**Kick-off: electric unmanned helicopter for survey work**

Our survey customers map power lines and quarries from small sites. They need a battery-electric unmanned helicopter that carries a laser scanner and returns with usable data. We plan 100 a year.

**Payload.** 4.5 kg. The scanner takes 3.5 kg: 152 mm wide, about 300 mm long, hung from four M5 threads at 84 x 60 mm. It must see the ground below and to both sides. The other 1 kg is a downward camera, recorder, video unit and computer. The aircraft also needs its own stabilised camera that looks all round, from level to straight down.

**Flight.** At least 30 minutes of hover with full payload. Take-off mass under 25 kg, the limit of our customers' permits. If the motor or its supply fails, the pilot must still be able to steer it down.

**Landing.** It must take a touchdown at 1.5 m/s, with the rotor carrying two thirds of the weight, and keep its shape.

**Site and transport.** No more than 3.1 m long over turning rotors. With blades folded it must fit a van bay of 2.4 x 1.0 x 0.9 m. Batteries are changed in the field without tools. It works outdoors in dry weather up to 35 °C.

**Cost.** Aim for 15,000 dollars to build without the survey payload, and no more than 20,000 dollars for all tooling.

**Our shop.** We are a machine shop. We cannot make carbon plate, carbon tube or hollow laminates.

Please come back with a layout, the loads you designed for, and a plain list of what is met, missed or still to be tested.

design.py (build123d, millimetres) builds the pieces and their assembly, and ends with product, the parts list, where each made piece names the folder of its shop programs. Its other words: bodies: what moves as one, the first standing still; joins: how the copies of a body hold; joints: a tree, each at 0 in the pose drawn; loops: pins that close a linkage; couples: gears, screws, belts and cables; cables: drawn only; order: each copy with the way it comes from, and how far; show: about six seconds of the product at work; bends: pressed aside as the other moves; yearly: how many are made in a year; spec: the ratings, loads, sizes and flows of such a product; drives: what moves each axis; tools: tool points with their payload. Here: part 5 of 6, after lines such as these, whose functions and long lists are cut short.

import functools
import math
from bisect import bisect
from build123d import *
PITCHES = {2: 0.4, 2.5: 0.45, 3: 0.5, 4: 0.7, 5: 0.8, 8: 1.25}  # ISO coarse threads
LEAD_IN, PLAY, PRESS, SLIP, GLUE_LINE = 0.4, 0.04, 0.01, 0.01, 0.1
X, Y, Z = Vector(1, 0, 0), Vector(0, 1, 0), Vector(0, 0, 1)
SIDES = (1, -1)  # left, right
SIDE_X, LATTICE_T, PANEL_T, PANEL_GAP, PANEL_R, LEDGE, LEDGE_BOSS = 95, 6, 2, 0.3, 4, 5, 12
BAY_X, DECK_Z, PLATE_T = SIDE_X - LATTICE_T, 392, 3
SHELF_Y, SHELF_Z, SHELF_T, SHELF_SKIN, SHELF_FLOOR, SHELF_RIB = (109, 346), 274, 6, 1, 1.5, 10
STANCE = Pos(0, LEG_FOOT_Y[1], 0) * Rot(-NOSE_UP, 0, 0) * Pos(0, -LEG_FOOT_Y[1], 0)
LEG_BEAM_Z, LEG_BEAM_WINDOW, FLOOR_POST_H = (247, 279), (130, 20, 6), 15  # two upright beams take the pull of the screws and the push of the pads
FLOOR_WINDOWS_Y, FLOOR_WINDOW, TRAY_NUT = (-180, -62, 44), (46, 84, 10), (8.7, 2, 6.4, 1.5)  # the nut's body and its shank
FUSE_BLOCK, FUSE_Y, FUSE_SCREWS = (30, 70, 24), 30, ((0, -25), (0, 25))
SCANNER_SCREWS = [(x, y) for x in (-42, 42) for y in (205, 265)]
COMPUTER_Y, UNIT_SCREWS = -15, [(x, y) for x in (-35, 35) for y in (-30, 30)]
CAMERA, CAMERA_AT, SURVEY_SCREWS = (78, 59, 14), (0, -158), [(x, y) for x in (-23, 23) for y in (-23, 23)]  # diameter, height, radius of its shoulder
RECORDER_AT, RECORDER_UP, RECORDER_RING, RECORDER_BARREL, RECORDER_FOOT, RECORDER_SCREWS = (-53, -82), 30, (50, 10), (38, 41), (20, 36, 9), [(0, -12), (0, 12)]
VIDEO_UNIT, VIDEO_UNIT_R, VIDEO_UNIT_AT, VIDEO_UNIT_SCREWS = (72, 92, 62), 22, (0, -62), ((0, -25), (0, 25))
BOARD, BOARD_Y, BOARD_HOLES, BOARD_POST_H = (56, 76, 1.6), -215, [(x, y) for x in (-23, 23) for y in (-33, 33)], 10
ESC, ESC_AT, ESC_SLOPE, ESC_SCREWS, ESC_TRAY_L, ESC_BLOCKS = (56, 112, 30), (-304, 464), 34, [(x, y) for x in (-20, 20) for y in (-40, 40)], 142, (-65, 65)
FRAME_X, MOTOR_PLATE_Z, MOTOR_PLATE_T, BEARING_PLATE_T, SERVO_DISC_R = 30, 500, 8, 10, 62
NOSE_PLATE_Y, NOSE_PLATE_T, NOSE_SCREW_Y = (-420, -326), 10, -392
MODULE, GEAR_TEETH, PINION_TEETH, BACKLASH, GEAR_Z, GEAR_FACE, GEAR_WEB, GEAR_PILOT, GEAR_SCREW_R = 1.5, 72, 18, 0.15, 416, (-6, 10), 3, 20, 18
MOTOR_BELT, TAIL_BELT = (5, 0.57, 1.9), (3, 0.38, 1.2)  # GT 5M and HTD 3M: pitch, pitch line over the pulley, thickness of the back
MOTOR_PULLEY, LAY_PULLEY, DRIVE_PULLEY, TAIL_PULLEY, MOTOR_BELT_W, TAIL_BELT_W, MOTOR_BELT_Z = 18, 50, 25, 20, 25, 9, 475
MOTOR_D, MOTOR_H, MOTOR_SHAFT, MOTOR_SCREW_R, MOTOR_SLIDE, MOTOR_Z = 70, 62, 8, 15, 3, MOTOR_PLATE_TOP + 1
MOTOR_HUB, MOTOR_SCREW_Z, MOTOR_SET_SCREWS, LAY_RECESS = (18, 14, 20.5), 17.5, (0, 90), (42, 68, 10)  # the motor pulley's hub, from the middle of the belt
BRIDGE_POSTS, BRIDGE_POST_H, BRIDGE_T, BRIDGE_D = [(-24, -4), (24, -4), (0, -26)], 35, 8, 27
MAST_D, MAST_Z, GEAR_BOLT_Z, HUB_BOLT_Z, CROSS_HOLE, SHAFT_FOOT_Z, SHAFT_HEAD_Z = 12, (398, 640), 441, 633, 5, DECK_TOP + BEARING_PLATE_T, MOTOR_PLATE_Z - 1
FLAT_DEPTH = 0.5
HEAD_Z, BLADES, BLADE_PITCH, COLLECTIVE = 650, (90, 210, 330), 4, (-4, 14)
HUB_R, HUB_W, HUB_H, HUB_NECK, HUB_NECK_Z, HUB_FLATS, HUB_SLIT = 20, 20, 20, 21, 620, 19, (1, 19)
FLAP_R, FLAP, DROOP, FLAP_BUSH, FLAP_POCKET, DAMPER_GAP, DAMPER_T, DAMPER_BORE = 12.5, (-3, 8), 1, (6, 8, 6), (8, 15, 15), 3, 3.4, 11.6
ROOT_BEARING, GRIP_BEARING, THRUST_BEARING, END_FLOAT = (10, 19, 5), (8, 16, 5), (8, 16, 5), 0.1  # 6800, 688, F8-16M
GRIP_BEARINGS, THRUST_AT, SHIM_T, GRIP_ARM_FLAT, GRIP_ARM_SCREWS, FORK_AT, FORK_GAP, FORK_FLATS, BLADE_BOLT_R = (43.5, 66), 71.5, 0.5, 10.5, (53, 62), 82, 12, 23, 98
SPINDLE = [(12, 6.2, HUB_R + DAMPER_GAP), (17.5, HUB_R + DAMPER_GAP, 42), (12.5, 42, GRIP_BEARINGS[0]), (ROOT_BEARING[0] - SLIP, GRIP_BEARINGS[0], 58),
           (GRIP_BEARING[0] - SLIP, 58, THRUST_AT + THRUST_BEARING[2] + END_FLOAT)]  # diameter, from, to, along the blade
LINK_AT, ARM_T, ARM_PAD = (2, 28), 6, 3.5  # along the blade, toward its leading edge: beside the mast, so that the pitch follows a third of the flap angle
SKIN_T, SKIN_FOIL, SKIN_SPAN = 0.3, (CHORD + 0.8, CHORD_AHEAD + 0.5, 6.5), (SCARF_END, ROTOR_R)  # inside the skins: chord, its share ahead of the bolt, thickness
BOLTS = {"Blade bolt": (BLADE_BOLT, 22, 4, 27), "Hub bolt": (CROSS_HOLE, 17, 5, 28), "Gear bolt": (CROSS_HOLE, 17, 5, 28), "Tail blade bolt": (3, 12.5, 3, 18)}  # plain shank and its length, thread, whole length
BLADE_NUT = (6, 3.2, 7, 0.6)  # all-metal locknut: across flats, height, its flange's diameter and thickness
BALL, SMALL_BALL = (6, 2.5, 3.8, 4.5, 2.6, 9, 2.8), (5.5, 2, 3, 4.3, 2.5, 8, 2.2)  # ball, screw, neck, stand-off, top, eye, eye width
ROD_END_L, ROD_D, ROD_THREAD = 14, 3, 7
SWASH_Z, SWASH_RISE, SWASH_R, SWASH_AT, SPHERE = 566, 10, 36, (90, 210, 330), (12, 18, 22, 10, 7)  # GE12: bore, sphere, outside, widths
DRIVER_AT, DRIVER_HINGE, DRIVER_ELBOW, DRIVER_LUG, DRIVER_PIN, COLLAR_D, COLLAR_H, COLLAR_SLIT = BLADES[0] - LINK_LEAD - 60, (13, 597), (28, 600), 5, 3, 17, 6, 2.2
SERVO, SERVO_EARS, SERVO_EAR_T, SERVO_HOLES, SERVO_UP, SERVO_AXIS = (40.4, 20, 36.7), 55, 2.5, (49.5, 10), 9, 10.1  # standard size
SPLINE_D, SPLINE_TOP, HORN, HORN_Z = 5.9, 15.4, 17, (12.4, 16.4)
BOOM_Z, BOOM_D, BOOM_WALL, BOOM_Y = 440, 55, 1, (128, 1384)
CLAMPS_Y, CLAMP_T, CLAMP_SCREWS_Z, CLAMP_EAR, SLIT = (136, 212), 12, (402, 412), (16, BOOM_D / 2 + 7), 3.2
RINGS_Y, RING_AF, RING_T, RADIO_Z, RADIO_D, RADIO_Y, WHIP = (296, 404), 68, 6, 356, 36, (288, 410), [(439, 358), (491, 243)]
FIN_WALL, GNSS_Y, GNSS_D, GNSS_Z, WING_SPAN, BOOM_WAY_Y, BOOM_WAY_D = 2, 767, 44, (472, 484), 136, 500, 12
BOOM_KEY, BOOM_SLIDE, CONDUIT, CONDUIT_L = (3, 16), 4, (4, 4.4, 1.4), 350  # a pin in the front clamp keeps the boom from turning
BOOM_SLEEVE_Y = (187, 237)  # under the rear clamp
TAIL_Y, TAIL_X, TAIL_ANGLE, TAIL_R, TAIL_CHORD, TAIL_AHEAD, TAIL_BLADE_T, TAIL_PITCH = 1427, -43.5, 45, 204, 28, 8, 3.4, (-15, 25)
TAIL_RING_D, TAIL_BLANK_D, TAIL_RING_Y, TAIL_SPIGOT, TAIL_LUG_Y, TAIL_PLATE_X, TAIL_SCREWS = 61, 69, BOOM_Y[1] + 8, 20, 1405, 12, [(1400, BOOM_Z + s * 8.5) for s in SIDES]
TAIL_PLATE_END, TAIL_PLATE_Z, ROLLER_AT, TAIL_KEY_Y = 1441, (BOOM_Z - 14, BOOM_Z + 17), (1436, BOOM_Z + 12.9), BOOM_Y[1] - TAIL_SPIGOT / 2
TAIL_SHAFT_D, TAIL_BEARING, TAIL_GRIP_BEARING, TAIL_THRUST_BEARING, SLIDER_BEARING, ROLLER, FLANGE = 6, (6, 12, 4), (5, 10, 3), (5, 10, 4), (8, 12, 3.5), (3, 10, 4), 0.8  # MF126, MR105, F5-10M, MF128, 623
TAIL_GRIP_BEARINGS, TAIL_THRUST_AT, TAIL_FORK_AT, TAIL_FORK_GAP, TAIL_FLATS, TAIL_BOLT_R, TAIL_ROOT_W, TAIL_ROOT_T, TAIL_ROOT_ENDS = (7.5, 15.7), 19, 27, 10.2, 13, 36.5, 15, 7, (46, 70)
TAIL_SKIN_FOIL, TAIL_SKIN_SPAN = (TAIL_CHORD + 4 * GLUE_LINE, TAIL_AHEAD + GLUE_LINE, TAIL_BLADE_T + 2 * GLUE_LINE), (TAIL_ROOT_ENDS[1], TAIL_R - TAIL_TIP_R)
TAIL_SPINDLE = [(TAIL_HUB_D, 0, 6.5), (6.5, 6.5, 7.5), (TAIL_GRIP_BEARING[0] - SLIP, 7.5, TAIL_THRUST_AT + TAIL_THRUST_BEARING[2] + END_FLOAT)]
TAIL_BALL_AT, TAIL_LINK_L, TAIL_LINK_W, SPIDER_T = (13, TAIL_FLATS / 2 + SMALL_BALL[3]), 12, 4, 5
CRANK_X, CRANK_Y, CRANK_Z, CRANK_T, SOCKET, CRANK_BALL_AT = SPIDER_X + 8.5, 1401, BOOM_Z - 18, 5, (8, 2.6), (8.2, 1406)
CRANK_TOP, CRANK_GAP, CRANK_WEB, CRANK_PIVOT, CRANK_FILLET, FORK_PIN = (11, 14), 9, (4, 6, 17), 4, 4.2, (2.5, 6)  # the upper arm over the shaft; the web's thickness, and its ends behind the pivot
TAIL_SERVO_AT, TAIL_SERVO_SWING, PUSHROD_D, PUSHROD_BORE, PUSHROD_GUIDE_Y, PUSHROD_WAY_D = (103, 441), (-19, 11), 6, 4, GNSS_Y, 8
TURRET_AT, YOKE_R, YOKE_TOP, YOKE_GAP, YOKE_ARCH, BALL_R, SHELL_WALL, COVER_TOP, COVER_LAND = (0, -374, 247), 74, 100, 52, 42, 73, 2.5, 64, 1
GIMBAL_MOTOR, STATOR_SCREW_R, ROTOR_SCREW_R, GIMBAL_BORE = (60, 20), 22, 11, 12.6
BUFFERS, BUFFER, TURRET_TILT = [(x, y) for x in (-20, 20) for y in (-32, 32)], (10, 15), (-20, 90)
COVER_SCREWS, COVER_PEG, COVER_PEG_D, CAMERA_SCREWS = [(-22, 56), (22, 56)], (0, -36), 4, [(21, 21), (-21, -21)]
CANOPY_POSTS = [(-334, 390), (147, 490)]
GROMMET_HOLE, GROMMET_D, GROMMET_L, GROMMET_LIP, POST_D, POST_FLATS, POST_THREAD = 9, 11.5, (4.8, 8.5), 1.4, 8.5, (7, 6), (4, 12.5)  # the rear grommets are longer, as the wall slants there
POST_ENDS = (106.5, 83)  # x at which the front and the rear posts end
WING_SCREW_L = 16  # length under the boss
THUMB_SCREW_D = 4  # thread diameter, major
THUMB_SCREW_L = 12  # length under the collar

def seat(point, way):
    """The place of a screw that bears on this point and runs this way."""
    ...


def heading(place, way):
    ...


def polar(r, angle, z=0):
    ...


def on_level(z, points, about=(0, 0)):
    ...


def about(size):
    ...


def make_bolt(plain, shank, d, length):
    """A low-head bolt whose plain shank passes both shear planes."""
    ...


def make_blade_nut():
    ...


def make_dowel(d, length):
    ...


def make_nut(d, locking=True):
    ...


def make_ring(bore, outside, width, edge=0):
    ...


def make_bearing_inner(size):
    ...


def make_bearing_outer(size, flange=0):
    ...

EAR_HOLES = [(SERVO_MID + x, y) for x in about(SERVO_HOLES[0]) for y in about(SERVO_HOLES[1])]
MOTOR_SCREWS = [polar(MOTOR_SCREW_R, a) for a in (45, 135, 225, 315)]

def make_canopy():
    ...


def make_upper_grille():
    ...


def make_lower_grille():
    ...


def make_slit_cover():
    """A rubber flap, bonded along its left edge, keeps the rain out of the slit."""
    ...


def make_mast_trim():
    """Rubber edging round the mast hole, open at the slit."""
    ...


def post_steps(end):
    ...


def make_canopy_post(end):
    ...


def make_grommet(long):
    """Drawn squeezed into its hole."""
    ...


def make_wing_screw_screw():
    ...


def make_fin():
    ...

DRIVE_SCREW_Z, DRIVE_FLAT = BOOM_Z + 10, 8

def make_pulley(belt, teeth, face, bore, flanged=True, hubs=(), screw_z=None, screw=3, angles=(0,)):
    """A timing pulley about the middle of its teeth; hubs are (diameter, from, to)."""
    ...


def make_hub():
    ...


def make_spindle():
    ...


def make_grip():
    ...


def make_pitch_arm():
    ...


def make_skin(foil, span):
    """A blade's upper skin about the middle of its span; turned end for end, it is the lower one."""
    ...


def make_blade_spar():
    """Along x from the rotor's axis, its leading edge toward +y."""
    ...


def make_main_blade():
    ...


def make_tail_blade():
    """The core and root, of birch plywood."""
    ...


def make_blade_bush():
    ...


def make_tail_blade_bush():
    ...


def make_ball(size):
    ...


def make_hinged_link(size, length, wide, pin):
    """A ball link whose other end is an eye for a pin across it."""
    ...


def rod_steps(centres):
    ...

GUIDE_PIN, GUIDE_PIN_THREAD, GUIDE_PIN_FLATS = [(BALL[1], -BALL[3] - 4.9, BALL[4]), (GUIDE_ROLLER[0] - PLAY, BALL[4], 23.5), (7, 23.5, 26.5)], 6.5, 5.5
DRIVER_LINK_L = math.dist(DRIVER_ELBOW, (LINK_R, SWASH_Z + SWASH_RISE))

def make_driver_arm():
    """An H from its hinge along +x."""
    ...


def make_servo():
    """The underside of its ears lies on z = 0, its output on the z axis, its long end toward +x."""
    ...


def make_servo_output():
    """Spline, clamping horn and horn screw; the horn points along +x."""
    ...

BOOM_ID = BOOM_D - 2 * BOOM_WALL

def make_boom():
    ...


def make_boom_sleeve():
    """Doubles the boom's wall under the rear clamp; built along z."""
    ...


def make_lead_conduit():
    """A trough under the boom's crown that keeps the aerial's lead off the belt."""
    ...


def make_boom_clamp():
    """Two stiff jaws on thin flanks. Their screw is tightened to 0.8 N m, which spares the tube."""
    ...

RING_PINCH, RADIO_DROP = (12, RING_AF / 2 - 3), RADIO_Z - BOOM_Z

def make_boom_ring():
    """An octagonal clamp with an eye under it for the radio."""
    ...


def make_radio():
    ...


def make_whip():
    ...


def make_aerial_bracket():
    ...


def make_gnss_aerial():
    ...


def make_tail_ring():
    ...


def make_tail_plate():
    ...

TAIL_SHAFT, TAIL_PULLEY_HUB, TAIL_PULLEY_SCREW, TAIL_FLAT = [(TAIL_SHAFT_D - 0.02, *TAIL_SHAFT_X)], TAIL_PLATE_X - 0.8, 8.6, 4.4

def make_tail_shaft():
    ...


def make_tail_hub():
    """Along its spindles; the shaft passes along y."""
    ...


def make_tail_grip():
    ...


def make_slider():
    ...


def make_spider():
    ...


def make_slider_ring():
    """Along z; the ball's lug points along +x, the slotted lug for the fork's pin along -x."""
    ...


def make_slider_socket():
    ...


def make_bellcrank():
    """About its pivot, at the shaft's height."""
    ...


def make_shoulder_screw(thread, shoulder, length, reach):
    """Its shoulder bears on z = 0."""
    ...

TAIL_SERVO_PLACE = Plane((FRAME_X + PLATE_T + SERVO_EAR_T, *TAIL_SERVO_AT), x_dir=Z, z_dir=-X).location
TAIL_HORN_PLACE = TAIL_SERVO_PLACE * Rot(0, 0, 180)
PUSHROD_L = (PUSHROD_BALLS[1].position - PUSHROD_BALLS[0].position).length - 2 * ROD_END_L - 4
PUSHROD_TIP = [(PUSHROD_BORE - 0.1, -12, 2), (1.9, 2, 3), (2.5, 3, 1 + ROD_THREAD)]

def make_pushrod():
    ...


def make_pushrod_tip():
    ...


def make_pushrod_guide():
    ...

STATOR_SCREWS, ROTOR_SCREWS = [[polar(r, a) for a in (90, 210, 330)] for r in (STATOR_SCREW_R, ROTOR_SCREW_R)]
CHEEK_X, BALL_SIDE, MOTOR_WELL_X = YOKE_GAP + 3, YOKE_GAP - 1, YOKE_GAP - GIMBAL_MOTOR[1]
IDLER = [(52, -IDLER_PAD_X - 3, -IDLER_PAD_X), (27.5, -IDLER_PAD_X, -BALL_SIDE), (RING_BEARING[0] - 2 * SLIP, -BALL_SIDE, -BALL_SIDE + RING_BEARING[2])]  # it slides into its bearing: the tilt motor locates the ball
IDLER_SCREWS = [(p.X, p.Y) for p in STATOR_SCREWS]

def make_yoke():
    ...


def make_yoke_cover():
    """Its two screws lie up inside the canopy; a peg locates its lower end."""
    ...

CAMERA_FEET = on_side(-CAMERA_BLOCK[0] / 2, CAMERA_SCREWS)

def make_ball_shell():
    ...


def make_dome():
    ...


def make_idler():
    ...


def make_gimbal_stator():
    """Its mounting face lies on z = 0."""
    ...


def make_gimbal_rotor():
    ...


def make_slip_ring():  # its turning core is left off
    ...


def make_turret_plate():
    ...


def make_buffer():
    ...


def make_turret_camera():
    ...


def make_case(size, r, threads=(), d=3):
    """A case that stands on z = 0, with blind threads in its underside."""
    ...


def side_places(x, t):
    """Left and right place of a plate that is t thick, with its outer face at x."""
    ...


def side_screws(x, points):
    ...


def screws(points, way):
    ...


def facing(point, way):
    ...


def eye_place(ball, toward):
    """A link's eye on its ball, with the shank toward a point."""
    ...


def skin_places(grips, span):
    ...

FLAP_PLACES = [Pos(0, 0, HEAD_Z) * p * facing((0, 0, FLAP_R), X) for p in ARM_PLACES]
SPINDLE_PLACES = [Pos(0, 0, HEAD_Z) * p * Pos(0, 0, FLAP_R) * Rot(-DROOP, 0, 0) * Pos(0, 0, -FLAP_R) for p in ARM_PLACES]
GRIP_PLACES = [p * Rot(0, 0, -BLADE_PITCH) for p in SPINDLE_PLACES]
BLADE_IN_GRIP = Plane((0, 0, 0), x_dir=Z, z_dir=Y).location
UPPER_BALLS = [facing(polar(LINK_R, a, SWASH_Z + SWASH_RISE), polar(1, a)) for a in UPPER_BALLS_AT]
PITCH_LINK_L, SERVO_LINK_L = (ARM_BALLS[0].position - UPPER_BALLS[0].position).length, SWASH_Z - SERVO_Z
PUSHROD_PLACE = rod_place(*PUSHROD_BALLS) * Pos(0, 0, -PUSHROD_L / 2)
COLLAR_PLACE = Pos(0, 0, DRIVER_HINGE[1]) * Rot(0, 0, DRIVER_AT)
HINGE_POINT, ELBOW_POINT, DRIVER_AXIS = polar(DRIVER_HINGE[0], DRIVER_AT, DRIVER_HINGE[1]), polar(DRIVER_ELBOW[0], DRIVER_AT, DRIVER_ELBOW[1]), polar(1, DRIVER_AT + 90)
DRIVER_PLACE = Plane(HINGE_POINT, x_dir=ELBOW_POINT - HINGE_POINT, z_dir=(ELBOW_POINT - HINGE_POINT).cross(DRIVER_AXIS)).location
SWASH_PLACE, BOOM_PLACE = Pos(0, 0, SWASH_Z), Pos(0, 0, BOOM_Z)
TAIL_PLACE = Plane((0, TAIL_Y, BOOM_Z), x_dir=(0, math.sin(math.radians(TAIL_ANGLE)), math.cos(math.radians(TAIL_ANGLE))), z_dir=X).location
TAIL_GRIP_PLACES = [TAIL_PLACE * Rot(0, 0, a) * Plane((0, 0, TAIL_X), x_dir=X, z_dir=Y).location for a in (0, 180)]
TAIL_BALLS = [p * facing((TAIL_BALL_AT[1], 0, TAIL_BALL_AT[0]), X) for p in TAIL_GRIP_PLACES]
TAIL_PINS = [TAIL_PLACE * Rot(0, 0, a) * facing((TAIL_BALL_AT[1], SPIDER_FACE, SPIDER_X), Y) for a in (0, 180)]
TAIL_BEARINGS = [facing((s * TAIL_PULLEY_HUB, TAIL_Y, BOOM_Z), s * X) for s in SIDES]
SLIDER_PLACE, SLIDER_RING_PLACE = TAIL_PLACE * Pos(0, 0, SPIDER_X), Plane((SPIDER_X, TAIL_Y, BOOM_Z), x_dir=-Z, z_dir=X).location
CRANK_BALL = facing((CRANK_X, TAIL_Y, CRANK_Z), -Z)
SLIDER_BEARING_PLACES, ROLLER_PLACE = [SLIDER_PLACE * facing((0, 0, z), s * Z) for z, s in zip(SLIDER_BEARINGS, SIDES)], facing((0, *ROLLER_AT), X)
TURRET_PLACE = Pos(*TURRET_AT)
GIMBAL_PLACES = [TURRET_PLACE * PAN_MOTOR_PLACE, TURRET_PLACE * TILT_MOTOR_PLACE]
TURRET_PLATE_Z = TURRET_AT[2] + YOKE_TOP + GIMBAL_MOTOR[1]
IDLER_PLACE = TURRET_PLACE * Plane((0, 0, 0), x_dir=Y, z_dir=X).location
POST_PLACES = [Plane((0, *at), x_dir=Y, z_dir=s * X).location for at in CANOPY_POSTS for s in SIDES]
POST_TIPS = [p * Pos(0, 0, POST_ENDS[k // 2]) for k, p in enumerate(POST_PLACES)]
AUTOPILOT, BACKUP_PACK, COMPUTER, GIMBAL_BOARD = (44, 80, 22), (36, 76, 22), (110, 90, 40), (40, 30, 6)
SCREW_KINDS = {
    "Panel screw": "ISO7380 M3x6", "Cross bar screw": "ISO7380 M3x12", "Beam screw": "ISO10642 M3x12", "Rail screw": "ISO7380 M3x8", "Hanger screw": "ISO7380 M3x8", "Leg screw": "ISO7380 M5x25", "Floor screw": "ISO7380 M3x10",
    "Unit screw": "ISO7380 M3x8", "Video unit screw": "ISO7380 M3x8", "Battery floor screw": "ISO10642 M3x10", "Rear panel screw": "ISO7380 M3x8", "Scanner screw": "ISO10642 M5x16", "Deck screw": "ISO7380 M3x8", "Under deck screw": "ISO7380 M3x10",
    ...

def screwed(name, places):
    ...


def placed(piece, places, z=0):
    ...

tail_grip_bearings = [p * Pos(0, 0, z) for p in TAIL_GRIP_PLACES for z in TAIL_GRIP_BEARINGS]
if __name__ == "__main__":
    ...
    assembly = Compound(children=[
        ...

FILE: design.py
        *screwed("Collar screw", [COLLAR_PLACE * seat((-10.8, -5, 0), Y)]),  # Collar screw
        DRIVER_PLACE * make_driver_arm(),  # Driver arm-1
        *placed(make_shoulder_screw(2.5, DRIVER_PIN, DRIVER_LUG + 3.1, 3.5), screws([p + DRIVER_AXIS * (DRIVER_LUG / 2 + 0.05) for p in (HINGE_POINT, ELBOW_POINT)], DRIVER_AXIS)),  # Driver screw
        eye_place(UPPER_BALLS[3], ELBOW_POINT) * make_hinged_link(BALL, DRIVER_LINK_L, DRIVER_LUG, DRIVER_PIN),  # Driver link-1
        UPPER_BALLS[3] * make_ball(BALL),  # Driver ball-1
        Pos(0, 0, HEAD_Z) * make_hub(),  # Hub-1
        *placed(make_bolt(*BOLTS["Hub bolt"]), [seat((0, -HUB_FLATS / 2, HUB_BOLT_Z), Y)]),  # Hub bolt
        *placed(make_spindle(), SPINDLE_PLACES),  # Spindle
        *placed(make_dowel(FLAP_BUSH[0], HUB_W), FLAP_PLACES, -HUB_W / 2),  # Flap pin
        *placed(make_ring(FLAP_BUSH[0] + PLAY, *FLAP_BUSH[1:]), [p * Pos(0, 0, z) for p in FLAP_PLACES for z in (FLAP_POCKET[0] / 2, -HUB_W / 2)]),  # Flap bush
        *placed(make_ring(DAMPER_BORE, SPINDLE[1][0], DAMPER_T), SPINDLE_PLACES, HUB_R + (DAMPER_GAP - DAMPER_T) / 2),  # Flap damper
        *placed(make_grip(), GRIP_PLACES),  # Grip
        *placed(make_bearing_inner(ROOT_BEARING), GRIP_PLACES, GRIP_BEARINGS[0]),  # Root bearing inner
        *placed(make_bearing_outer(ROOT_BEARING), GRIP_PLACES, GRIP_BEARINGS[0]),  # Root bearing outer
        *placed(make_bearing_inner(GRIP_BEARING), GRIP_PLACES, GRIP_BEARINGS[1]),  # Grip bearing inner
        *placed(make_bearing_outer(GRIP_BEARING), GRIP_PLACES, GRIP_BEARINGS[1]),  # Grip bearing outer
        *placed(make_ring(13, 15.9, SHIM_T), GRIP_PLACES, THRUST_AT - SHIM_T),  # Grip shim
        *placed(make_ring(8.2, 16, 3.5), GRIP_PLACES, THRUST_AT),  # Thrust bearing seat
        *placed(make_ring(8, 15.8, 1.5), GRIP_PLACES, THRUST_AT + 3.5),  # Thrust bearing race
        *placed(make_ring(5.3, 12, 1.5), GRIP_PLACES, SPINDLE[-1][2]),  # Spindle washer
        *screwed("Spindle screw", [p * Pos(0, 0, SPINDLE[-1][2] + 1.5) for p in GRIP_PLACES]),  # Spindle screw
        *placed(make_pitch_arm(), GRIP_PLACES),  # Pitch arm
        *screwed("Arm screw", [p * seat((GRIP_ARM_FLAT + ARM_PAD, 0, z), -X) for p in GRIP_PLACES for z in GRIP_ARM_SCREWS]),  # Arm screw
        *placed(make_main_blade(), [p * BLADE_IN_GRIP for p in GRIP_PLACES]),  # Main blade
        *placed(make_blade_spar(), [p * BLADE_IN_GRIP for p in GRIP_PLACES]),  # Blade spar
        *placed(make_skin(SKIN_FOIL, SKIN_SPAN), skin_places(GRIP_PLACES, SKIN_SPAN)),  # Blade skin
        *placed(make_blade_bush(), [p * facing((0, 0, BLADE_BOLT_R), s * Y) for p in GRIP_PLACES for s in SIDES]),  # Blade bush
        *placed(make_bolt(*BOLTS["Blade bolt"]), [p * seat((0, -FORK_FLATS / 2, BLADE_BOLT_R), Y) for p in GRIP_PLACES]),  # Blade bolt
        *placed(make_blade_nut(), [p * facing((0, FORK_FLATS / 2, BLADE_BOLT_R), Y) for p in GRIP_PLACES]),  # Blade nut
        *placed(make_boom_clamp(), [Pos(0, y, BOOM_Z) for y in CLAMPS_Y]),  # Boom clamp
        *screwed("Clamp screw", screws([(CLAMP_EAR[0], y, BOOM_Z + CLAMP_EAR[1]) for y in CLAMPS_Y], -X)),  # Clamp screw
        BOOM_PLACE * make_boom(),  # Boom-1
        facing((0, BOOM_SLEEVE_Y[0], BOOM_Z), Y) * make_boom_sleeve(),  # Boom sleeve-1
        Pos(0, CLAMPS_Y[0], BOOM_Z - BOOM_ID / 2 + 0.5 - BOOM_KEY[1]) * make_dowel(*BOOM_KEY),  # Boom key-1
        Pos(0, BOOM_Y[0], BOOM_Z) * make_lead_conduit(),  # Lead conduit-1
        Pos() * make_fin(),  # Fin-1
        *placed(make_boom_ring(), [Pos(0, y, BOOM_Z) for y in RINGS_Y]),  # Boom ring
        *screwed("Ring screw", screws([(RING_PINCH[0], y, BOOM_Z + RING_PINCH[1]) for y in RINGS_Y], -X)),  # Ring screw
        Pos(0, 0, RADIO_Z) * make_radio(),  # Radio-1
        Pos(0, 0, RADIO_Z) * make_whip(),  # Radio whip-1
        Pos(0, GNSS_Y, BOOM_Z) * make_aerial_bracket(),  # Aerial bracket-1
        Pos(0, GNSS_Y, GNSS_Z[0]) * make_gnss_aerial(),  # GNSS aerial-1
        TAIL_SERVO_PLACE * make_servo(),  # Tail servo-1
        TAIL_HORN_PLACE * make_servo_output(),  # Tail servo horn-1
        *screwed("Tail servo screw", [TAIL_SERVO_PLACE * seat((*h, 0), Z) for h in EAR_HOLES]),  # Tail servo screw
        *placed(make_nut(3), [TAIL_SERVO_PLACE * Pos(*h, SERVO_EAR_T + PLATE_T) for h in EAR_HOLES]),  # Tail servo nut
        PUSHROD_PLACE * make_pushrod(),  # Pushrod-1
        *placed(make_pushrod_tip(), [PUSHROD_PLACE * Rot(180, 0, 0), PUSHROD_PLACE * Pos(0, 0, PUSHROD_L)]),  # Pushrod tip
        Pos(0, PUSHROD_GUIDE_Y, BOOM_Z) * make_pushrod_guide(),  # Pushrod guide-1
        *screwed("Guide screw", [seat((0, PUSHROD_GUIDE_Y, BOOM_Z - BOOM_D / 2), Z)]),  # Guide screw
        BOOM_PLACE * make_tail_ring(),  # Tail ring-1
        *placed(make_tail_plate(), side_places(TAIL_PLATE_X + PLATE_T, PLATE_T)),  # Tail plate
        *screwed("Tail plate screw", side_screws(TAIL_PLATE_X + PLATE_T, TAIL_SCREWS)),  # Tail plate screw
        *placed(make_bearing_inner(TAIL_BEARING), TAIL_BEARINGS),  # Tail bearing inner
        *placed(make_bearing_outer(TAIL_BEARING, FLANGE), TAIL_BEARINGS),  # Tail bearing outer
        ROLLER_PLACE * Pos(0, 0, -ROLLER[2] / 2) * make_bearing_inner(ROLLER),  # Belt roller inner-1
        ROLLER_PLACE * Pos(0, 0, -ROLLER[2] / 2) * make_bearing_outer(ROLLER),  # Belt roller outer-1
        *placed(make_ring(3.2, 5, TAIL_PLATE_X - ROLLER[2] / 2), [ROLLER_PLACE * Pos(0, 0, z) for z in (ROLLER[2] / 2, -TAIL_PLATE_X)]),  # Roller spacer
        *screwed("Roller screw", [ROLLER_PLACE * Pos(0, 0, TAIL_PLATE_X + PLATE_T)]),  # Roller screw
        ROLLER_PLACE * facing((0, 0, -TAIL_PLATE_X - PLATE_T), -Z) * make_nut(3),  # Roller nut-1
        TAIL_PLACE * make_tail_shaft(),  # Tail shaft-1
        TAIL_PLACE * make_pulley(TAIL_BELT, TAIL_PULLEY, TAIL_BELT_W + 1.3, TAIL_SHAFT_D, True, ((12, *about(2 * TAIL_PULLEY_HUB - 0.6)), (7.6, *about(2 * TAIL_PULLEY_HUB))), TAIL_PULLEY_SCREW),  # Tail pulley-1
        *screwed("Short set screw", [TAIL_PLACE * seat((TAIL_SHAFT_D / 2 - FLAT_DEPTH + 3, 0, z), -X) for z in (TAIL_PULLEY_SCREW, TAIL_X)] + [seat((0, TAIL_KEY_Y, BOOM_Z - BOOM_D / 2), Z)]),  # Short set screw
        TAIL_GRIP_PLACES[0] * make_tail_hub(),  # Tail hub-1
        *placed(make_tail_grip(), TAIL_GRIP_PLACES),  # Tail grip
        *placed(make_bearing_inner(TAIL_GRIP_BEARING), tail_grip_bearings),  # Tail grip bearing inner
        *placed(make_bearing_outer(TAIL_GRIP_BEARING), tail_grip_bearings),  # Tail grip bearing outer
        *placed(make_ring(8.2, 9.9, 0.3), TAIL_GRIP_PLACES, TAIL_THRUST_AT - 0.3),  # Tail grip shim
        *placed(make_ring(5.2, 10, 2.8), TAIL_GRIP_PLACES, TAIL_THRUST_AT),  # Tail thrust bearing seat
        *placed(make_ring(5, 9.8, 1.2), TAIL_GRIP_PLACES, TAIL_THRUST_AT + 2.8),  # Tail thrust bearing race
        *placed(make_ring(3.2, 8, 1), TAIL_GRIP_PLACES, TAIL_SPINDLE[-1][2]),  # Tail spindle washer
        *screwed("Tail spindle screw", [p * Pos(0, 0, TAIL_SPINDLE[-1][2] + 1) for p in TAIL_GRIP_PLACES]),  # Tail spindle screw
        *placed(make_tail_blade(), [p * BLADE_IN_GRIP for p in TAIL_GRIP_PLACES]),  # Tail blade
        *placed(make_skin(TAIL_SKIN_FOIL, TAIL_SKIN_SPAN), skin_places(TAIL_GRIP_PLACES, TAIL_SKIN_SPAN)),  # Tail blade skin
        *placed(make_tail_blade_bush(), [p * facing((0, 0, TAIL_BOLT_R), s * Y) for p in TAIL_GRIP_PLACES for s in SIDES]),  # Tail blade bush
        *placed(make_bolt(*BOLTS["Tail blade bolt"]), [p * seat((0, -TAIL_FLATS / 2, TAIL_BOLT_R), Y) for p in TAIL_GRIP_PLACES]),  # Tail blade bolt
        *placed(make_nut(3), [p * facing((0, TAIL_FLATS / 2, TAIL_BOLT_R), Y) for p in TAIL_GRIP_PLACES]),  # Tail blade nut
        *placed(make_hinged_link(SMALL_BALL, TAIL_LINK_L, TAIL_LINK_W, 2.5), [eye_place(p, p.position + X) for p in TAIL_BALLS]),  # Tail link
        *placed(make_ball(SMALL_BALL), TAIL_BALLS),  # Tail link ball
        CRANK_BALL * make_ball(SMALL_BALL),  # Slider ball-1
        CRANK_BALL * make_slider_socket(),  # Slider socket-1
        *screwed("Small ball screw", [p * Pos(0, 0, SMALL_BALL[4]) for p in (*TAIL_BALLS, CRANK_BALL)]),  # Small ball screw
        *placed(make_shoulder_screw(2, 2.5, TAIL_LINK_W + 0.1, 4), TAIL_PINS),  # Tail link pin
        SLIDER_PLACE * make_slider(),  # Slider-1
        SLIDER_PLACE * make_spider(),  # Spider-1
        SLIDER_RING_PLACE * make_slider_ring(),  # Slider ring-1
        *placed(make_bearing_inner(SLIDER_BEARING), SLIDER_BEARING_PLACES),  # Slider bearing inner
        *placed(make_bearing_outer(SLIDER_BEARING, FLANGE), SLIDER_BEARING_PLACES),  # Slider bearing outer
        Pos(CRANK_X, CRANK_Y, BOOM_Z) * make_bellcrank(),  # Bellcrank-1
        facing((CRANK_X, CRANK_Y, BOOM_Z + CRANK_GAP / 2), -Z) * make_shoulder_screw(3, CRANK_PIVOT, BOOM_Z - CRANK_Z + (CRANK_GAP + CRANK_T) / 2, 6),  # Bellcrank pin-1
        Pos(CRANK_X, TAIL_Y, BOOM_Z + CRANK_TOP[1] - FORK_PIN[1]) * make_dowel(*FORK_PIN),  # Fork pin-1
        Pos(*TURRET_AT[:2], TURRET_PLATE_Z) * make_turret_plate(),  # Turret plate-1
        *placed(make_buffer(), [Pos(*p) for p in on_level(TURRET_PLATE_Z + PLATE_T, BUFFERS, TURRET_AT)]),  # Turret buffer
        *screwed("Buffer screw", [Pos(*p) for p in on_level(CANOPY_POSTS[0][1] + NOSE_PLATE_T / 2, BUFFERS, TURRET_AT)]),  # Buffer screw
        *placed(make_gimbal_stator(), GIMBAL_PLACES),  # Gimbal stator
        *placed(make_gimbal_rotor(), GIMBAL_PLACES),  # Gimbal rotor
        GIMBAL_PLACES[0] * make_slip_ring(),  # Slip ring-1
        *screwed("Stator screw", [g * seat(p - Z * PLATE_T, Z) for g in GIMBAL_PLACES for p in STATOR_SCREWS]),  # Stator screw
        *screwed("Pan screw", [GIMBAL_PLACES[0] * Pos(p + Z * (GIMBAL_MOTOR[1] + 4)) for p in ROTOR_SCREWS]),  # Pan screw
        *screwed("Tilt screw", [GIMBAL_PLACES[1] * Pos(p + Z * (GIMBAL_MOTOR[1] + 3)) for p in ROTOR_SCREWS]),  # Tilt screw
        TURRET_PLACE * make_yoke(),  # Yoke-1
        *placed(make_yoke_cover(), [TURRET_PLACE * Rot(0, 0, a) for a in (0, 180)]),  # Yoke cover
        TURRET_PLACE * Pos(0, 40, YOKE_TOP - 4 - GIMBAL_BOARD[2]) * make_case(GIMBAL_BOARD, 2),  # Gimbal controller-1
        IDLER_PLACE * make_idler(),  # Idler-1
        *screwed("Idler screw", [IDLER_PLACE * p for p in screws(on_level(IDLER[0][1], IDLER_SCREWS), Z)]),  # Idler screw
        TURRET_PLACE * make_ball_shell(),  # Ball shell-1
        TURRET_PLACE * make_dome(),  # Dome-1
        TURRET_PLACE * make_turret_camera(),  # Turret camera-1
        *screwed("Camera screw", [TURRET_PLACE * seat((x - 3, y, z), X) for x, y, z in CAMERA_FEET]),  # Camera screw
        *screwed("Shell screw", [TURRET_PLACE * p for p in side_screws(CHEEK_X + 3, COVER_SCREWS)]),  # Shell screw
        *placed(make_canopy_post(POST_ENDS[0]), POST_PLACES[:2]),  # Front canopy post
        *placed(make_canopy_post(POST_ENDS[1]), POST_PLACES[2:]),  # Rear canopy post
        *placed(make_grommet(GROMMET_L[0]), POST_TIPS[:2]),  # Front grommet
        *placed(make_grommet(GROMMET_L[1]), POST_TIPS[2:]),  # Grommet
        *placed(make_wing_screw_screw(), [p * Pos(0, 0, GROMMET_L[k // 2]) * Rot(0, 0, 90) for k, p in enumerate(POST_TIPS)]),  # Wing screw
        Pos() * make_canopy(),  # Canopy-1
        Pos() * make_slit_cover(),  # Slit cover-1
        Pos() * make_upper_grille(),  # Upper grille-1
        Pos() * make_lower_grille(),  # Lower grille-1
        Pos() * make_mast_trim(),  # Mast trim-1
    ])
    assembly.locate(STANCE)


def c(name, *numbers):
    return [f"{name}-{k}" for k in numbers or (1,)]


def upto(name, last, first=1):
    return c(name, *range(first, last + 1))


def each(*names, k=1):
    return [f"{name}-{k}" for name in names]


def made(material, finish, *names, **more):
    return {name: {"folder": name.lower().replace(" ", "_"), "material": material, "finish": finish, **more} for name in names}


def bought(name, grams, finish="black plastic", material="plastic", **more):
    return {"bought": name, "grams": grams, "finish": finish, "material": material, **more}


def thread(d, a, b, male=False, pitch=None):
    return {"male": male, "d": d, "pitch": pitch or PITCHES[d], "from": list(a), "to": list(b)}


def threads(d, points, run):
    return [thread(d, p, Vector(p) + run) for p in points]


def bearing(piece, name, grams=None):
    if grams is None:
        return {f"{piece} {ring}": {"bought": name} for ring in ("inner", "outer")}
    return {f"{piece} {ring}": bought(name, grams * share, "steel", "bearing steel") for ring, share in (("inner", 0.3), ("outer", 0.7))}


def rod_threads(steps):
    return [thread(d, (0, 0, a), (0, 0, b), True) for d, a, b in steps]


def put(copies, way=None, travel=40, **more):
    return {"put": copies, **({"from": list(way), "travel": travel} if way is not None else {}), **more}


def group(name, steps, way, travel):
    return [{"group": name, "steps": steps}, put(["@" + name], way, travel)]


def side_of(name, count, k):
    """The copies on one side, of a row that lists the left ones first."""
    return upto(name, count * (k + 1), count * k + 1)


def hinge(name, on, moves, at, axis, reach=None, **more):
    return {"name": name, "type": "hinge", "on": on, "moves": moves, "at": list(at), "axis": list(axis), **({"range": list(reach)} if reach else {}), **more}

def ball_joint(name, on, moves, ball, reach=22, turn=60):
    return {"name": name, "type": "ball", "on": on, "moves": moves, "at": list(ball.position), "axis": list(heading(ball, Z)), "range": {"tilt": [-reach, reach], "lean": [-reach, reach], "turn": [-turn, turn]}}


def ball_loop(a, b, ball):
    return {"between": [a, b], "type": "ball", "at": list(ball.position), "axis": list(heading(ball, Z))}


CARBON, BRIGHT, BLACK, LIME, GREY = "#1d1d1f plastic", "aluminium", "#1d1d1f paint", "#b4d21e paint", "#6f7174 paint"
LAMINATE, AL6061, AL7075 = "phenolic laminate", "aluminium 6061-T6", "aluminium 7075-T6"
MOTOR = "brushless outrunner motor 5535, 320 KV, 48 V, 3.5 kW continuous, 2.7 N m, shaft 8 x 55"
SWASH_SERVO, TAIL_SERVO = "hobby servo standard, brushless, 8.4 V, 3.2 N m, 0.12 s per 60 deg, with clamping horn", "hobby servo standard, brushless, 8.4 V, 1.5 N m, 0.065 s per 60 deg, with clamping horn"
GIMBAL, SCANNER = "brushless gimbal motor 5208 with encoder and hollow shaft, 12 V, 0.3 N m", "survey laser scanner with inertial unit, 227 x 180 x 125 class, 12 V 60 W"
ROD_END, DRIVER_LINK, TAIL_LINK, SWITCH = "ball link M2.5 with 6 mm ball", "swash driver link with 6 mm ball", "tail pitch link with 5.5 mm ball", "toggle switch DPST 60 V 5 A, M6 bush"
BALL_EYE, RECORDER = "press-in ball eye 8 x 2.6 with 5.5 mm ball", "flight data recorder with a crash capsule, 12 V 1 W"
SPHERICAL, RADIO, ARMING = "spherical plain bearing GE12 C", "data radio 900 MHz, 8.4 V 3 W, with whip aerial", "latching anti-spark arming plug with pull loop, and socket, 60 V 120 A"
PACK_PLUG, SWITCH_PLUG = "XT90 plug and panel socket, 60 V 90 A", "latching 6-way plug and panel socket, 3 mm pitch, 8 A"
SERVO_NAMES = ("rear servo", "right servo", "left servo")
MOTOR_RATIO = LAY_PULLEY / MOTOR_PULLEY * GEAR_TEETH / PINION_TEETH  # 11.1: 11,670 rpm at the motor
MOTOR_NM, GEARING_YIELD = (2.7, 3.6), 0.95  # at 90 A, and at the controller's limit of 120 A
RATED_NM, PEAK_NM = [round(GEARING_YIELD * MOTOR_RATIO * torque) for torque in MOTOR_NM]
K3, K2 = (1, 2, 3), (1, 2)

PIECES = {
    **made(LAMINATE, CARBON, "Middle panel", "Corner panel", "Front panel", "Lower panel", "Nose panel", "Truss", "Floor", "Battery floor", "Rear panel", "Shelf skin", "Shelf hanger", "Deck",
           "Controller tray", "Tail plate", "Battery tray", "Pack stop"),
    **made("G10 laminate", CARBON, "Upper frame"),
    **made("spruce", BLACK, "Main blade"), **made("structural steel S355", BLACK, "Blade spar"), **made("plywood", BLACK, "Tail blade"), **made("fabric", CARBON, "Blade skin", "Tail blade skin"),  # a rotor's blades are matched on the balance with tape
    **made(AL6061, BRIGHT, "Lattice left", "Lattice right", "Box angle", "Boom ring", "Tail ring"),
    **made(AL6061, BLACK, "Cross bar", "Deck beam", "Hatch batten", "Frame block", "Floor rail", "Leg beam", "Boom", "Boom sleeve", "Boom clamp", "Servo bracket", "Pushrod", "Turret plate"),
    **made(AL6061, BLACK, "Post block", threads=[thread(4, (s * FRAME_X, 0, 0), (s * (FRAME_X - 9), 0, 0)) for s in SIDES]),
    **made(AL6061, BLACK, "Nose plate", threads=[thread(4, (s * FRAME_X, CANOPY_POSTS[0][0], 0), (s * (FRAME_X - 9), CANOPY_POSTS[0][0], 0)) for s in SIDES]),
    **made(AL7075, BRIGHT, "Front canopy post", "Rear canopy post", threads=rod_threads(post_steps(0)[:1])),
    **made(AL6061, LIME, "Shelf"),
    **made(AL6061, BRIGHT, "Bearing plate", "Motor plate", "Motor mount", "Motor bridge", "Mast cap", "Mast sleeve", "Idler"),
    **made(AL7075, BRIGHT, "Hub", "Gear hub", "Upper swash ring", "Pitch arm", "Driver collar", "Tail grip", "Slider ring", "Tail blade bush"),
    **made(AL7075, BRIGHT, "Lower swash ring", threads=[thread(2.5, polar(SWASH_R - BALL[3], SWASH_AT[0]), polar(SWASH_R - BALL[3] - 5.5, SWASH_AT[0]))]),
    **made(AL7075, BLACK, "Grip", "Blade bush", "Driver arm", "Spider", "Bellcrank"),
    **made("alloy steel 42CrMo4", BLACK, "Leg left", "Leg right"),  # bent annealed, hardened, and tempered on a form to 45 HRC; zinc flake under the paint
    **made("aluminium 5052-H32", "#8b8c8e paint", "Belly box"),
    **made("alloy steel 42CrMo4", "steel", "Mast", "Layshaft", "Tail drive shaft", "Tail shaft", "Spindle", "Main gear"),
    **made("alloy steel 42CrMo4", "blackened steel", "Tail hub"),
    **made("stainless steel 303", "blackened steel", "Pitch rod", threads=rod_threads(rod_steps(PITCH_LINK_L)[::4])),
    **made("stainless steel 303", "blackened steel", "Servo rod", threads=rod_threads(rod_steps(SERVO_LINK_L)[::4])),
    **made("stainless steel 303", "steel", "Pushrod tip", threads=rod_threads(PUSHROD_TIP[-1:])),
    **made("alloy steel 42CrMo4", "blackened steel", "Guide pin", threads=rod_threads([(*GUIDE_PIN[0][:2], GUIDE_PIN[0][1] + GUIDE_PIN_THREAD)])),
    **made("acetal (POM)", "black plastic", "Swash guide", "Tray stop"),
    **made("phosphor bronze", "bronze", "Slider"),
    **made("PA6", CARBON, "Fin"),
    **made("PA12", CARBON, "Aerial bracket", "Pushrod guide", "Lead conduit", "Upper grille", "Lower grille", "Gear pan", "Gear lid", "Hatch post"),
    **made("PA12", GREY, "Yoke", "Yoke cover", "Ball shell"), **made("acrylic", "#6f7174 plastic", "Dome"),
    **made("PA6", LIME, "Canopy"),
    **made("FR4", "green plastic", "Power board", "Servo board"),
    **{name: {"bought": kind, "finish": "zinc steel"} for name, kind in SCREW_KINDS.items()},
    **{name: {"bought": "ISO10511 M3"} for name in ("Tail servo nut", "Roller nut", "Tail blade nut")},
    "Mast nut": {"bought": "ISO7040 M5"}, "Blade nut": bought("all-metal flanged locknut M4 (K-nut), 6 across flats", 0.6, "zinc steel", "steel", threads=[thread(4, (0, 0, 0), (0, 0, BLADE_NUT[1]))]),
    **{name: bought(f"low-head socket bolt M{d} x {length}, 12.9, zinc flake coated, with a plain shank of {plain} x {shank}", round(0.0075 * plain**2 * length, 1), "zinc steel", "steel", threads=[thread(d, (0, 0, -shank), (0, 0, -length), True)])
       for name, (plain, shank, d, length) in BOLTS.items()},
    "Gear washer": {"bought": "ISO7089 M4"}, "Mount washer": {"bought": "ISO7089 M4"}, "Tail spindle washer": bought("hardened washer 3.2 x 8 x 1", 0.3, "steel", "steel"),
    "Boom key": {"bought": "ISO2338 3x16"}, "Fork pin": {"bought": "ISO2338 2.5x6"}, "Flap pin": bought("hardened dowel pin 6 m6 x 20, steel, ISO 8734", 4.4, "steel", "steel"),
    "Flap bush": bought("wrapped composite bush 6 x 8 x 6", 1, "steel", "steel, bronze and PTFE"), "Flap damper": bought("polyurethane damper ring 11.6 x 17.5 x 3.4, 90 Shore A", 0.5, "#8b8c8e rubber", "rubber"),
    "Wave washer": bought("wave spring washer for a 22 mm bearing, 21.6 x 17.8 x 0.3, 30 N", 0.3, "steel", "spring steel", flexible=True),
    "Roller spacer": bought("aluminium spacer 3.2 x 5 x 10", 0.3, BRIGHT, "aluminium"),
    "Swash circlip": bought("shaft circlip DIN 471 25 x 1.2, groove 23.9 x 1.3", 1.8, "blackened spring steel", "spring steel"),
    **bearing("Mast bearing", "BEARING 6901"), **bearing("Shaft bearing", "BEARING 6900"), **bearing("Foot bearing", "BEARING 6000"), **bearing("Motor bearing", "BEARING 698"),
    **bearing("Ring bearing", "BEARING 6805"), **bearing("Root bearing", "BEARING 6800"), **bearing("Grip bearing", "BEARING 688"), **bearing("Belt roller", "BEARING 623"),
    **bearing("Tail bearing", "flanged ball bearing MF126 ZZ, 6 x 12 x 4", 1.9), **bearing("Tail grip bearing", "ball bearing MR105, open, 5 x 10 x 3", 0.9), **bearing("Slider bearing", "flanged ball bearing MF128 ZZ, 8 x 12 x 3.5", 1.2),
    "Thrust bearing seat": bought("thrust ball bearing F8-16M, 8 x 16 x 5", 2.5, "steel", "bearing steel"), "Thrust bearing race": bought("thrust ball bearing F8-16M, 8 x 16 x 5", 1.4, "steel", "bearing steel"),
    "Tail thrust bearing seat": bought("thrust ball bearing F5-10M, 5 x 10 x 4", 0.8, "steel", "bearing steel"), "Tail thrust bearing race": bought("thrust ball bearing F5-10M, 5 x 10 x 4", 0.4, "steel", "bearing steel"),
    "Grip shim": bought("shim ring 13 x 16 x 0.5", 0.3, "steel", "steel"), "Tail grip shim": bought("shim ring 8 x 10 x 0.3", 0.05, "steel", "steel"), "Spindle washer": bought("hardened washer 5.3 x 12 x 1.5", 1, "steel", "steel"),
    "Swash ball": bought(SPHERICAL, 8, "steel", "bearing steel"), "Swash socket": bought(SPHERICAL, 8, "steel", "bearing steel"),
    "Freewheel": bought("sprag clutch CSK12, 12 x 32 x 10, 9 N m", 40, "steel", "bearing steel"),
    "Motor stator": bought(MOTOR, 560, BRIGHT, "aluminium, copper and steel", threads=threads(4, MOTOR_SCREWS, Z * 7)), "Motor rotor": bought(MOTOR, 330, BRIGHT, "steel"), "Motor fan": bought(MOTOR, 60, "#c81414 paint", "aluminium"),
    "Motor pulley": bought("timing pulley GT 5M, 18 teeth, 25 mm belt, bore 8", 120, "steel", "steel", threads=[thread(4, polar(MOTOR_SHAFT / 2, a, MOTOR_SCREW_Z), polar(MOTOR_HUB[0] / 2, a, MOTOR_SCREW_Z)) for a in MOTOR_SET_SCREWS]),
    "Layshaft pulley": bought("webbed timing pulley GT 5M, 50 teeth, 25 mm belt, bore 32", 140, BRIGHT, "aluminium"),
    "Drive pulley": bought("timing pulley HTD 3M, 25 teeth, 9 mm belt, bore 12", 15, BRIGHT, "aluminium", threads=[thread(3, (6, 0, DRIVE_SCREW_Z - BOOM_Z), (10, 0, DRIVE_SCREW_Z - BOOM_Z))]),
    "Tail pulley": bought("timing pulley HTD 3M, 20 teeth, for a 9 mm belt, with a hub on each side, bore 6", 10, BRIGHT, "aluminium", threads=[thread(3, (3, 0, TAIL_PULLEY_SCREW), (6, 0, TAIL_PULLEY_SCREW))]),
    "Motor belt": bought("timing belt GT 5M, 25 wide, endless, 300 long", 30, "black rubber", "rubber", flexible=True),
    "Tail belt": bought("timing belt HTD 3M, 9 wide, endless, 2787 long", 55, "black rubber", "rubber", flexible=True),
    "Swash servo": bought(SWASH_SERVO, 76, "#b3191f paint", "aluminium"), "Swash servo horn": bought(SWASH_SERVO, 4, BRIGHT, "aluminium", threads=threads(2.5, [(HORN, 0, HORN_Z[1])], -Z * 4)),
    "Tail servo": bought(TAIL_SERVO, 68, "#b3191f paint", "aluminium"), "Tail servo horn": bought(TAIL_SERVO, 4, BRIGHT, "aluminium", threads=threads(2.5, [(HORN, 0, HORN_Z[1])], -Z * 4)),
    "Rod end": bought(ROD_END, 0.3, material="PA6-GF30", threads=threads(2.5, [(ROD_END_L, 0, 0)], -X * (ROD_THREAD + 1))), "Rod end ball": bought(ROD_END, 0.7, "steel", "steel"),
    "Driver link": bought(DRIVER_LINK, 0.5, material="PA6-GF30"), "Driver ball": bought(DRIVER_LINK, 0.7, "steel", "steel"),
    "Tail link": bought(TAIL_LINK, 0.3, material="PA6-GF30"), "Tail link ball": bought(TAIL_LINK, 0.5, "steel", "steel"),
    "Slider ball": bought(BALL_EYE, 0.5, "steel", "steel"), "Slider socket": bought(BALL_EYE, 0.2, material="PA6-GF30"),
    "Tail link pin": bought("shoulder screw 2.5 x 4.1, M2", 0.4, "steel", "stainless steel", threads=[thread(2, (0, 0, 0), (0, 0, -4), True)]),
    "Driver screw": bought("shoulder screw 3 x 8.1, M2.5", 0.7, "steel", "stainless steel", threads=[thread(2.5, (0, 0, 0), (0, 0, -3.5), True)]),
    "Guide roller": bought("plain bush 4 x 6 x 18, acetal", 0.4, "white plastic", "acetal (POM)"),
    "Bellcrank pin": bought("shoulder screw 4 x 25, M3", 3, "steel", "stainless steel", threads=[thread(3, (0, 0, 0), (0, 0, -6), True)]),
    "Bridge post": bought("hexagon standoff M3 x 35, male and female, steel", 6.5, "zinc steel", "steel", threads=[thread(3, (0, 0, 0), (0, 0, -4.5), True), thread(3, (0, 0, BRIDGE_POST_H), (0, 0, BRIDGE_POST_H - 8))]),
    "Floor post": bought("hexagon standoff M3 x 15, male and female", 1.1, BRIGHT, "aluminium", threads=[thread(3, (0, 0, 0), (0, 0, -6), True), thread(3, (0, 0, FLOOR_POST_H), (0, 0, FLOOR_POST_H - 8))]),
    "Board post": bought("hexagon standoff M3 x 10, tapped through", 1.5, "brass", "brass", threads=[thread(3, (0, 0, 0), (0, 0, BOARD_POST_H))]),
    "Battery": bought("semi-solid lithium-polymer battery pack 6S 22.2 V 22 Ah, 3 C, with protection board and thermistor", 1980),
    "Fuse block": bought("covered fuse block 58 V with a 125 A bolted fuse, a 15 A blade fuse and a minus stud", 55, threads=threads(3, on_level(0, FUSE_SCREWS), Z * 8)),
    "Cable grommet": bought("rubber grommet for a 25 mm hole, 25 x 19, 3 mm panel", 3, "black rubber", "rubber", flexible=True),
    "Cable clip": bought("self-adhesive cable clip, 7 mm", 0.7, material="PA6"),
    "Backup battery": bought("lithium-polymer battery pack 2S 7.4 V 2.2 Ah with protection board and thermistor", 120),
    "Battery strap": bought("hook-and-loop battery strap 20 x 380", 8, "black fabric", "fabric", flexible=True),
    **{name: bought("knurled thumb screw M4 x 12, with collar, head 16 x 9.5", 8.7, "blackened steel", "steel", threads=[thread(THUMB_SCREW_D, (0, 0, 0), (0, 0, -THUMB_SCREW_L), True)]) for name in ("Hatch screw", "Tray thumb screw")},
    "Tray nut": bought("broaching nut M4 for laminates, with a knurled shank, hole 6.4", 1, "zinc steel", "steel", threads=[thread(THUMB_SCREW_D, (0, 0, -TRAY_NUT[1]), (0, 0, TRAY_NUT[3]))]),
    "Hatch insert": {"bought": "INSERT M4x6"}, "Box rivet": {"bought": "RIVET 2x2", "finish": BRIGHT},
    "Damping pad": bought("self-adhesive damping foam pad 32 x 70 x 3", 2, "black rubber", "foam"),
    "Autopilot": bought("helicopter autopilot with inertial sensors, barometer and GNSS receiver, 8.4 V 3 W", 90),
    "Speed controller": bought("brushless speed controller with governor and current sensor, 60 V 160 A", 300, "#3a3b3d paint", "aluminium", threads=threads(3, on_level(0, ESC_SCREWS), Z * 8)),
    "Arming socket": bought(ARMING, 12), "Arming plug": bought(ARMING, 14), "Pack socket": bought(PACK_PLUG, 12), "Pack plug": bought(PACK_PLUG, 10), "Hatch socket": bought(SWITCH_PLUG, 2), "Hatch plug": bought(SWITCH_PLUG, 2),
    "Rotor speed sensor": bought("Hall gear-tooth sensor 8 x 22, 5 V", 4),
    "Switch": bought(SWITCH, 9, "chrome", "brass", threads=[thread(6, (0, 0, -PANEL_T), (0, 0, 7), True, 0.75)]), "Switch nut": bought("panel nut M6 x 0.75", 1, "chrome", "brass", threads=[thread(6, (0, 0, 0), (0, 0, 2), False, 0.75)]),
    "Radio": bought(RADIO, 130, "#2a2a2c paint", "aluminium"), "Radio whip": bought(RADIO, 12),
    "GNSS aerial": bought("GNSS patch aerial with compass, 5 V", 35),
    "Scanner": bought(SCANNER, 3200, BRIGHT, "aluminium", threads=threads(5, on_level(SHELF_Z, SCANNER_SCREWS), -Z * 12)), "Scanner ring": bought(SCANNER, 50, "#c81414 paint", "aluminium"),
    "Scanner inertial unit": bought(SCANNER, 250, BLACK, "aluminium"),
    "Survey camera": bought("downward survey camera in a round housing 78 x 59, 12 V 6 W", 330, threads=threads(3, on_level(0, SURVEY_SCREWS), Z * 8)),
    "Recorder ring": bought(RECORDER, 35, threads=threads(3, on_level(0, RECORDER_SCREWS), Z * 8)), "Recorder capsule": bought(RECORDER, 70, BRIGHT, "aluminium"),
    "Video unit": bought("video compression and storage unit 92 x 72 x 62, 12 V 5 W", 220, threads=threads(3, on_level(0, VIDEO_UNIT_SCREWS), Z * 8)),
    "Payload computer": bought("payload computer, 12 V 15 W", 350, "#3a3b3d paint", "aluminium", threads=threads(3, on_level(0, UNIT_SCREWS), Z * 8)),
    "Gimbal stator": bought(GIMBAL, 110, BLACK, "aluminium, copper and steel", threads=threads(3, STATOR_SCREWS, Z * 6)),
    "Gimbal rotor": bought(GIMBAL, 65, BLACK, "steel", threads=threads(3, [p + Z * GIMBAL_MOTOR[1] for p in ROTOR_SCREWS], -Z * 4.5)),
    "Slip ring": bought("slip ring capsule 12.5 mm, 12 ways, 2 A", 8), "Gimbal controller": bought("two-axis gimbal motor controller with CAN, 12 V 2 A", 10, "green plastic"),
    "Turret buffer": bought("rubber buffer 10 x 15, M3 stud and M3 thread", 3, "black rubber", "rubber", threads=[thread(3, (0, 0, 0), (0, 0, -4), True), thread(3, (0, 0, BUFFER[1]), (0, 0, BUFFER[1] - 7))]),
    "Turret camera": bought("colour and near-infrared camera block, 12 V 5 W", 210, threads=threads(3, CAMERA_FEET, X * 7)),
    "Grommet": bought("rubber grommet 4 x 9, 5 mm panel", 0.5, "black rubber", "rubber"), "Front grommet": bought("rubber grommet 4 x 9, 2 mm panel", 0.3, "black rubber", "rubber"),
    "Box grommet": bought("rubber grommet 4 x 9, 1 mm panel", 0.3, "black rubber", "rubber"),
    "Wing screw": bought("wing screw M4 x 16, DIN 316, zinc steel", 4, "zinc steel", "malleable iron and steel 4.6", threads=[thread(4, (0, 0, -WING_SCREW_L), (0, 0, 0), True)]),
    "Mast trim": bought("rubber edge trim for 1.5 mm sheet, cut to length", 3, "black rubber", "rubber", flexible=True),
    "Slit cover": bought("rubber strip 26 x 1, cut to length", 9, "#8b8c8e rubber", "rubber", flexible=True),
}

BODIES = {
    "frame": c("Deck"),
    "main rotor": [*each("Mast", "Gear hub", "Main gear", "Gear bolt", "Mast sleeve", "Hub", "Hub bolt", "Driver collar", "Collar screw"), *upto("Gear screw", 6), *upto("Gear washer", 6), *upto("Mast nut", 2), *upto("Mast bearing inner", 3),
                   *upto("Flap bush", 6)],
    "layshaft": [*each("Layshaft", "Layshaft pulley", "Foot bearing inner", "Shaft bearing inner"), *c("Freewheel", 1, 2)],
    "motor": each("Motor rotor", "Motor fan", "Motor pulley", "Motor bearing inner") + c("Pulley screw", 1, 2),
    "tail drive": each("Tail drive shaft", "Drive pulley", "Set screw") + each("Foot bearing inner", "Shaft bearing inner", k=2),
    **{f"spindle {k}": each("Spindle", "Flap pin", "Flap damper", "Root bearing inner", "Grip bearing inner", "Thrust bearing race", "Spindle washer", "Spindle screw", k=k) for k in K3},
    **{f"grip {k}": [*each("Grip", "Root bearing outer", "Grip bearing outer", "Grip shim", "Thrust bearing seat", "Pitch arm", "Blade bolt", "Blade nut", "Ball screw", k=k), *c("Arm screw", 2 * k - 1, 2 * k), *c("Rod end ball", 2 * k - 1)] for k in K3},
    **{f"blade {k}": each("Blade spar", "Main blade", k=k) + c("Blade skin", 2 * k - 1, 2 * k) + c("Blade bush", 2 * k - 1, 2 * k) for k in K3},
    **{f"pitch link {k}": c("Pitch rod", k) + c("Rod end", 2 * k - 1, 2 * k) for k in K3},
    "swash ball": c("Swash ball"),
    "upper swash ring": [*each("Upper swash ring", "Swash socket", "Ring bearing inner", "Swash circlip", "Driver ball"), *c("Rod end ball", 2, 4, 6), *upto("Ball screw", 7, 4)],
    "lower swash ring": [*each("Lower swash ring", "Ring bearing outer", "Guide pin"), *c("Rod end ball", 8, 10, 12), *c("Ball screw", 8, 9), *c("Keeper screw", *K3)],
    "guide roller": c("Guide roller"),
    "driver arm": c("Driver arm") + c("Driver screw", 1, 2),
    "driver link": c("Driver link"),
    **{f"{name} horn": each("Swash servo horn", "Horn screw", k=k) + c("Rod end ball", 5 + 2 * k) for k, name in zip(K3, SERVO_NAMES)},
    **{f"{name} link": c("Servo rod", k) + c("Rod end", 5 + 2 * k, 6 + 2 * k) for k, name in zip(K3, SERVO_NAMES)},
    "tail rotor": [*each("Tail shaft", "Tail pulley", "Tail hub"), *upto("Tail grip bearing inner", 4), *[n for k in K2 for n in each("Short set screw", "Tail bearing inner", "Tail thrust bearing race", "Tail spindle washer", "Tail spindle screw", k=k)]],
    "belt roller": c("Belt roller outer"),
    **{f"tail grip {k}": [*each("Tail grip", "Tail grip shim", "Tail thrust bearing seat", "Tail blade", "Tail blade bolt", "Tail blade nut", "Tail link ball", "Small ball screw", k=k), *c("Tail grip bearing outer", 2 * k - 1, 2 * k),
                          *c("Tail blade skin", 2 * k - 1, 2 * k), *c("Tail blade bush", 2 * k - 1, 2 * k)] for k in K2},  # a tail blade can swing on its tight bolt too
    **{f"tail link {k}": c("Tail link", k) for k in K2},
    "slider": each("Slider", "Spider") + c("Slider bearing inner", 1, 2) + c("Tail link pin", 1, 2),
    "slider ring": each("Slider ring", "Slider ball") + c("Slider bearing outer", 1, 2) + c("Small ball screw", 3),
    "bellcrank": each("Bellcrank", "Bellcrank pin", "Fork pin", "Slider socket") + c("Rod end ball", 14) + c("Ball screw", 10),
    "pushrod": c("Pushrod") + c("Pushrod tip", 1, 2) + c("Rod end", 13, 14),
    "tail servo horn": c("Tail servo horn") + c("Rod end ball", 13) + c("Horn screw", 4),
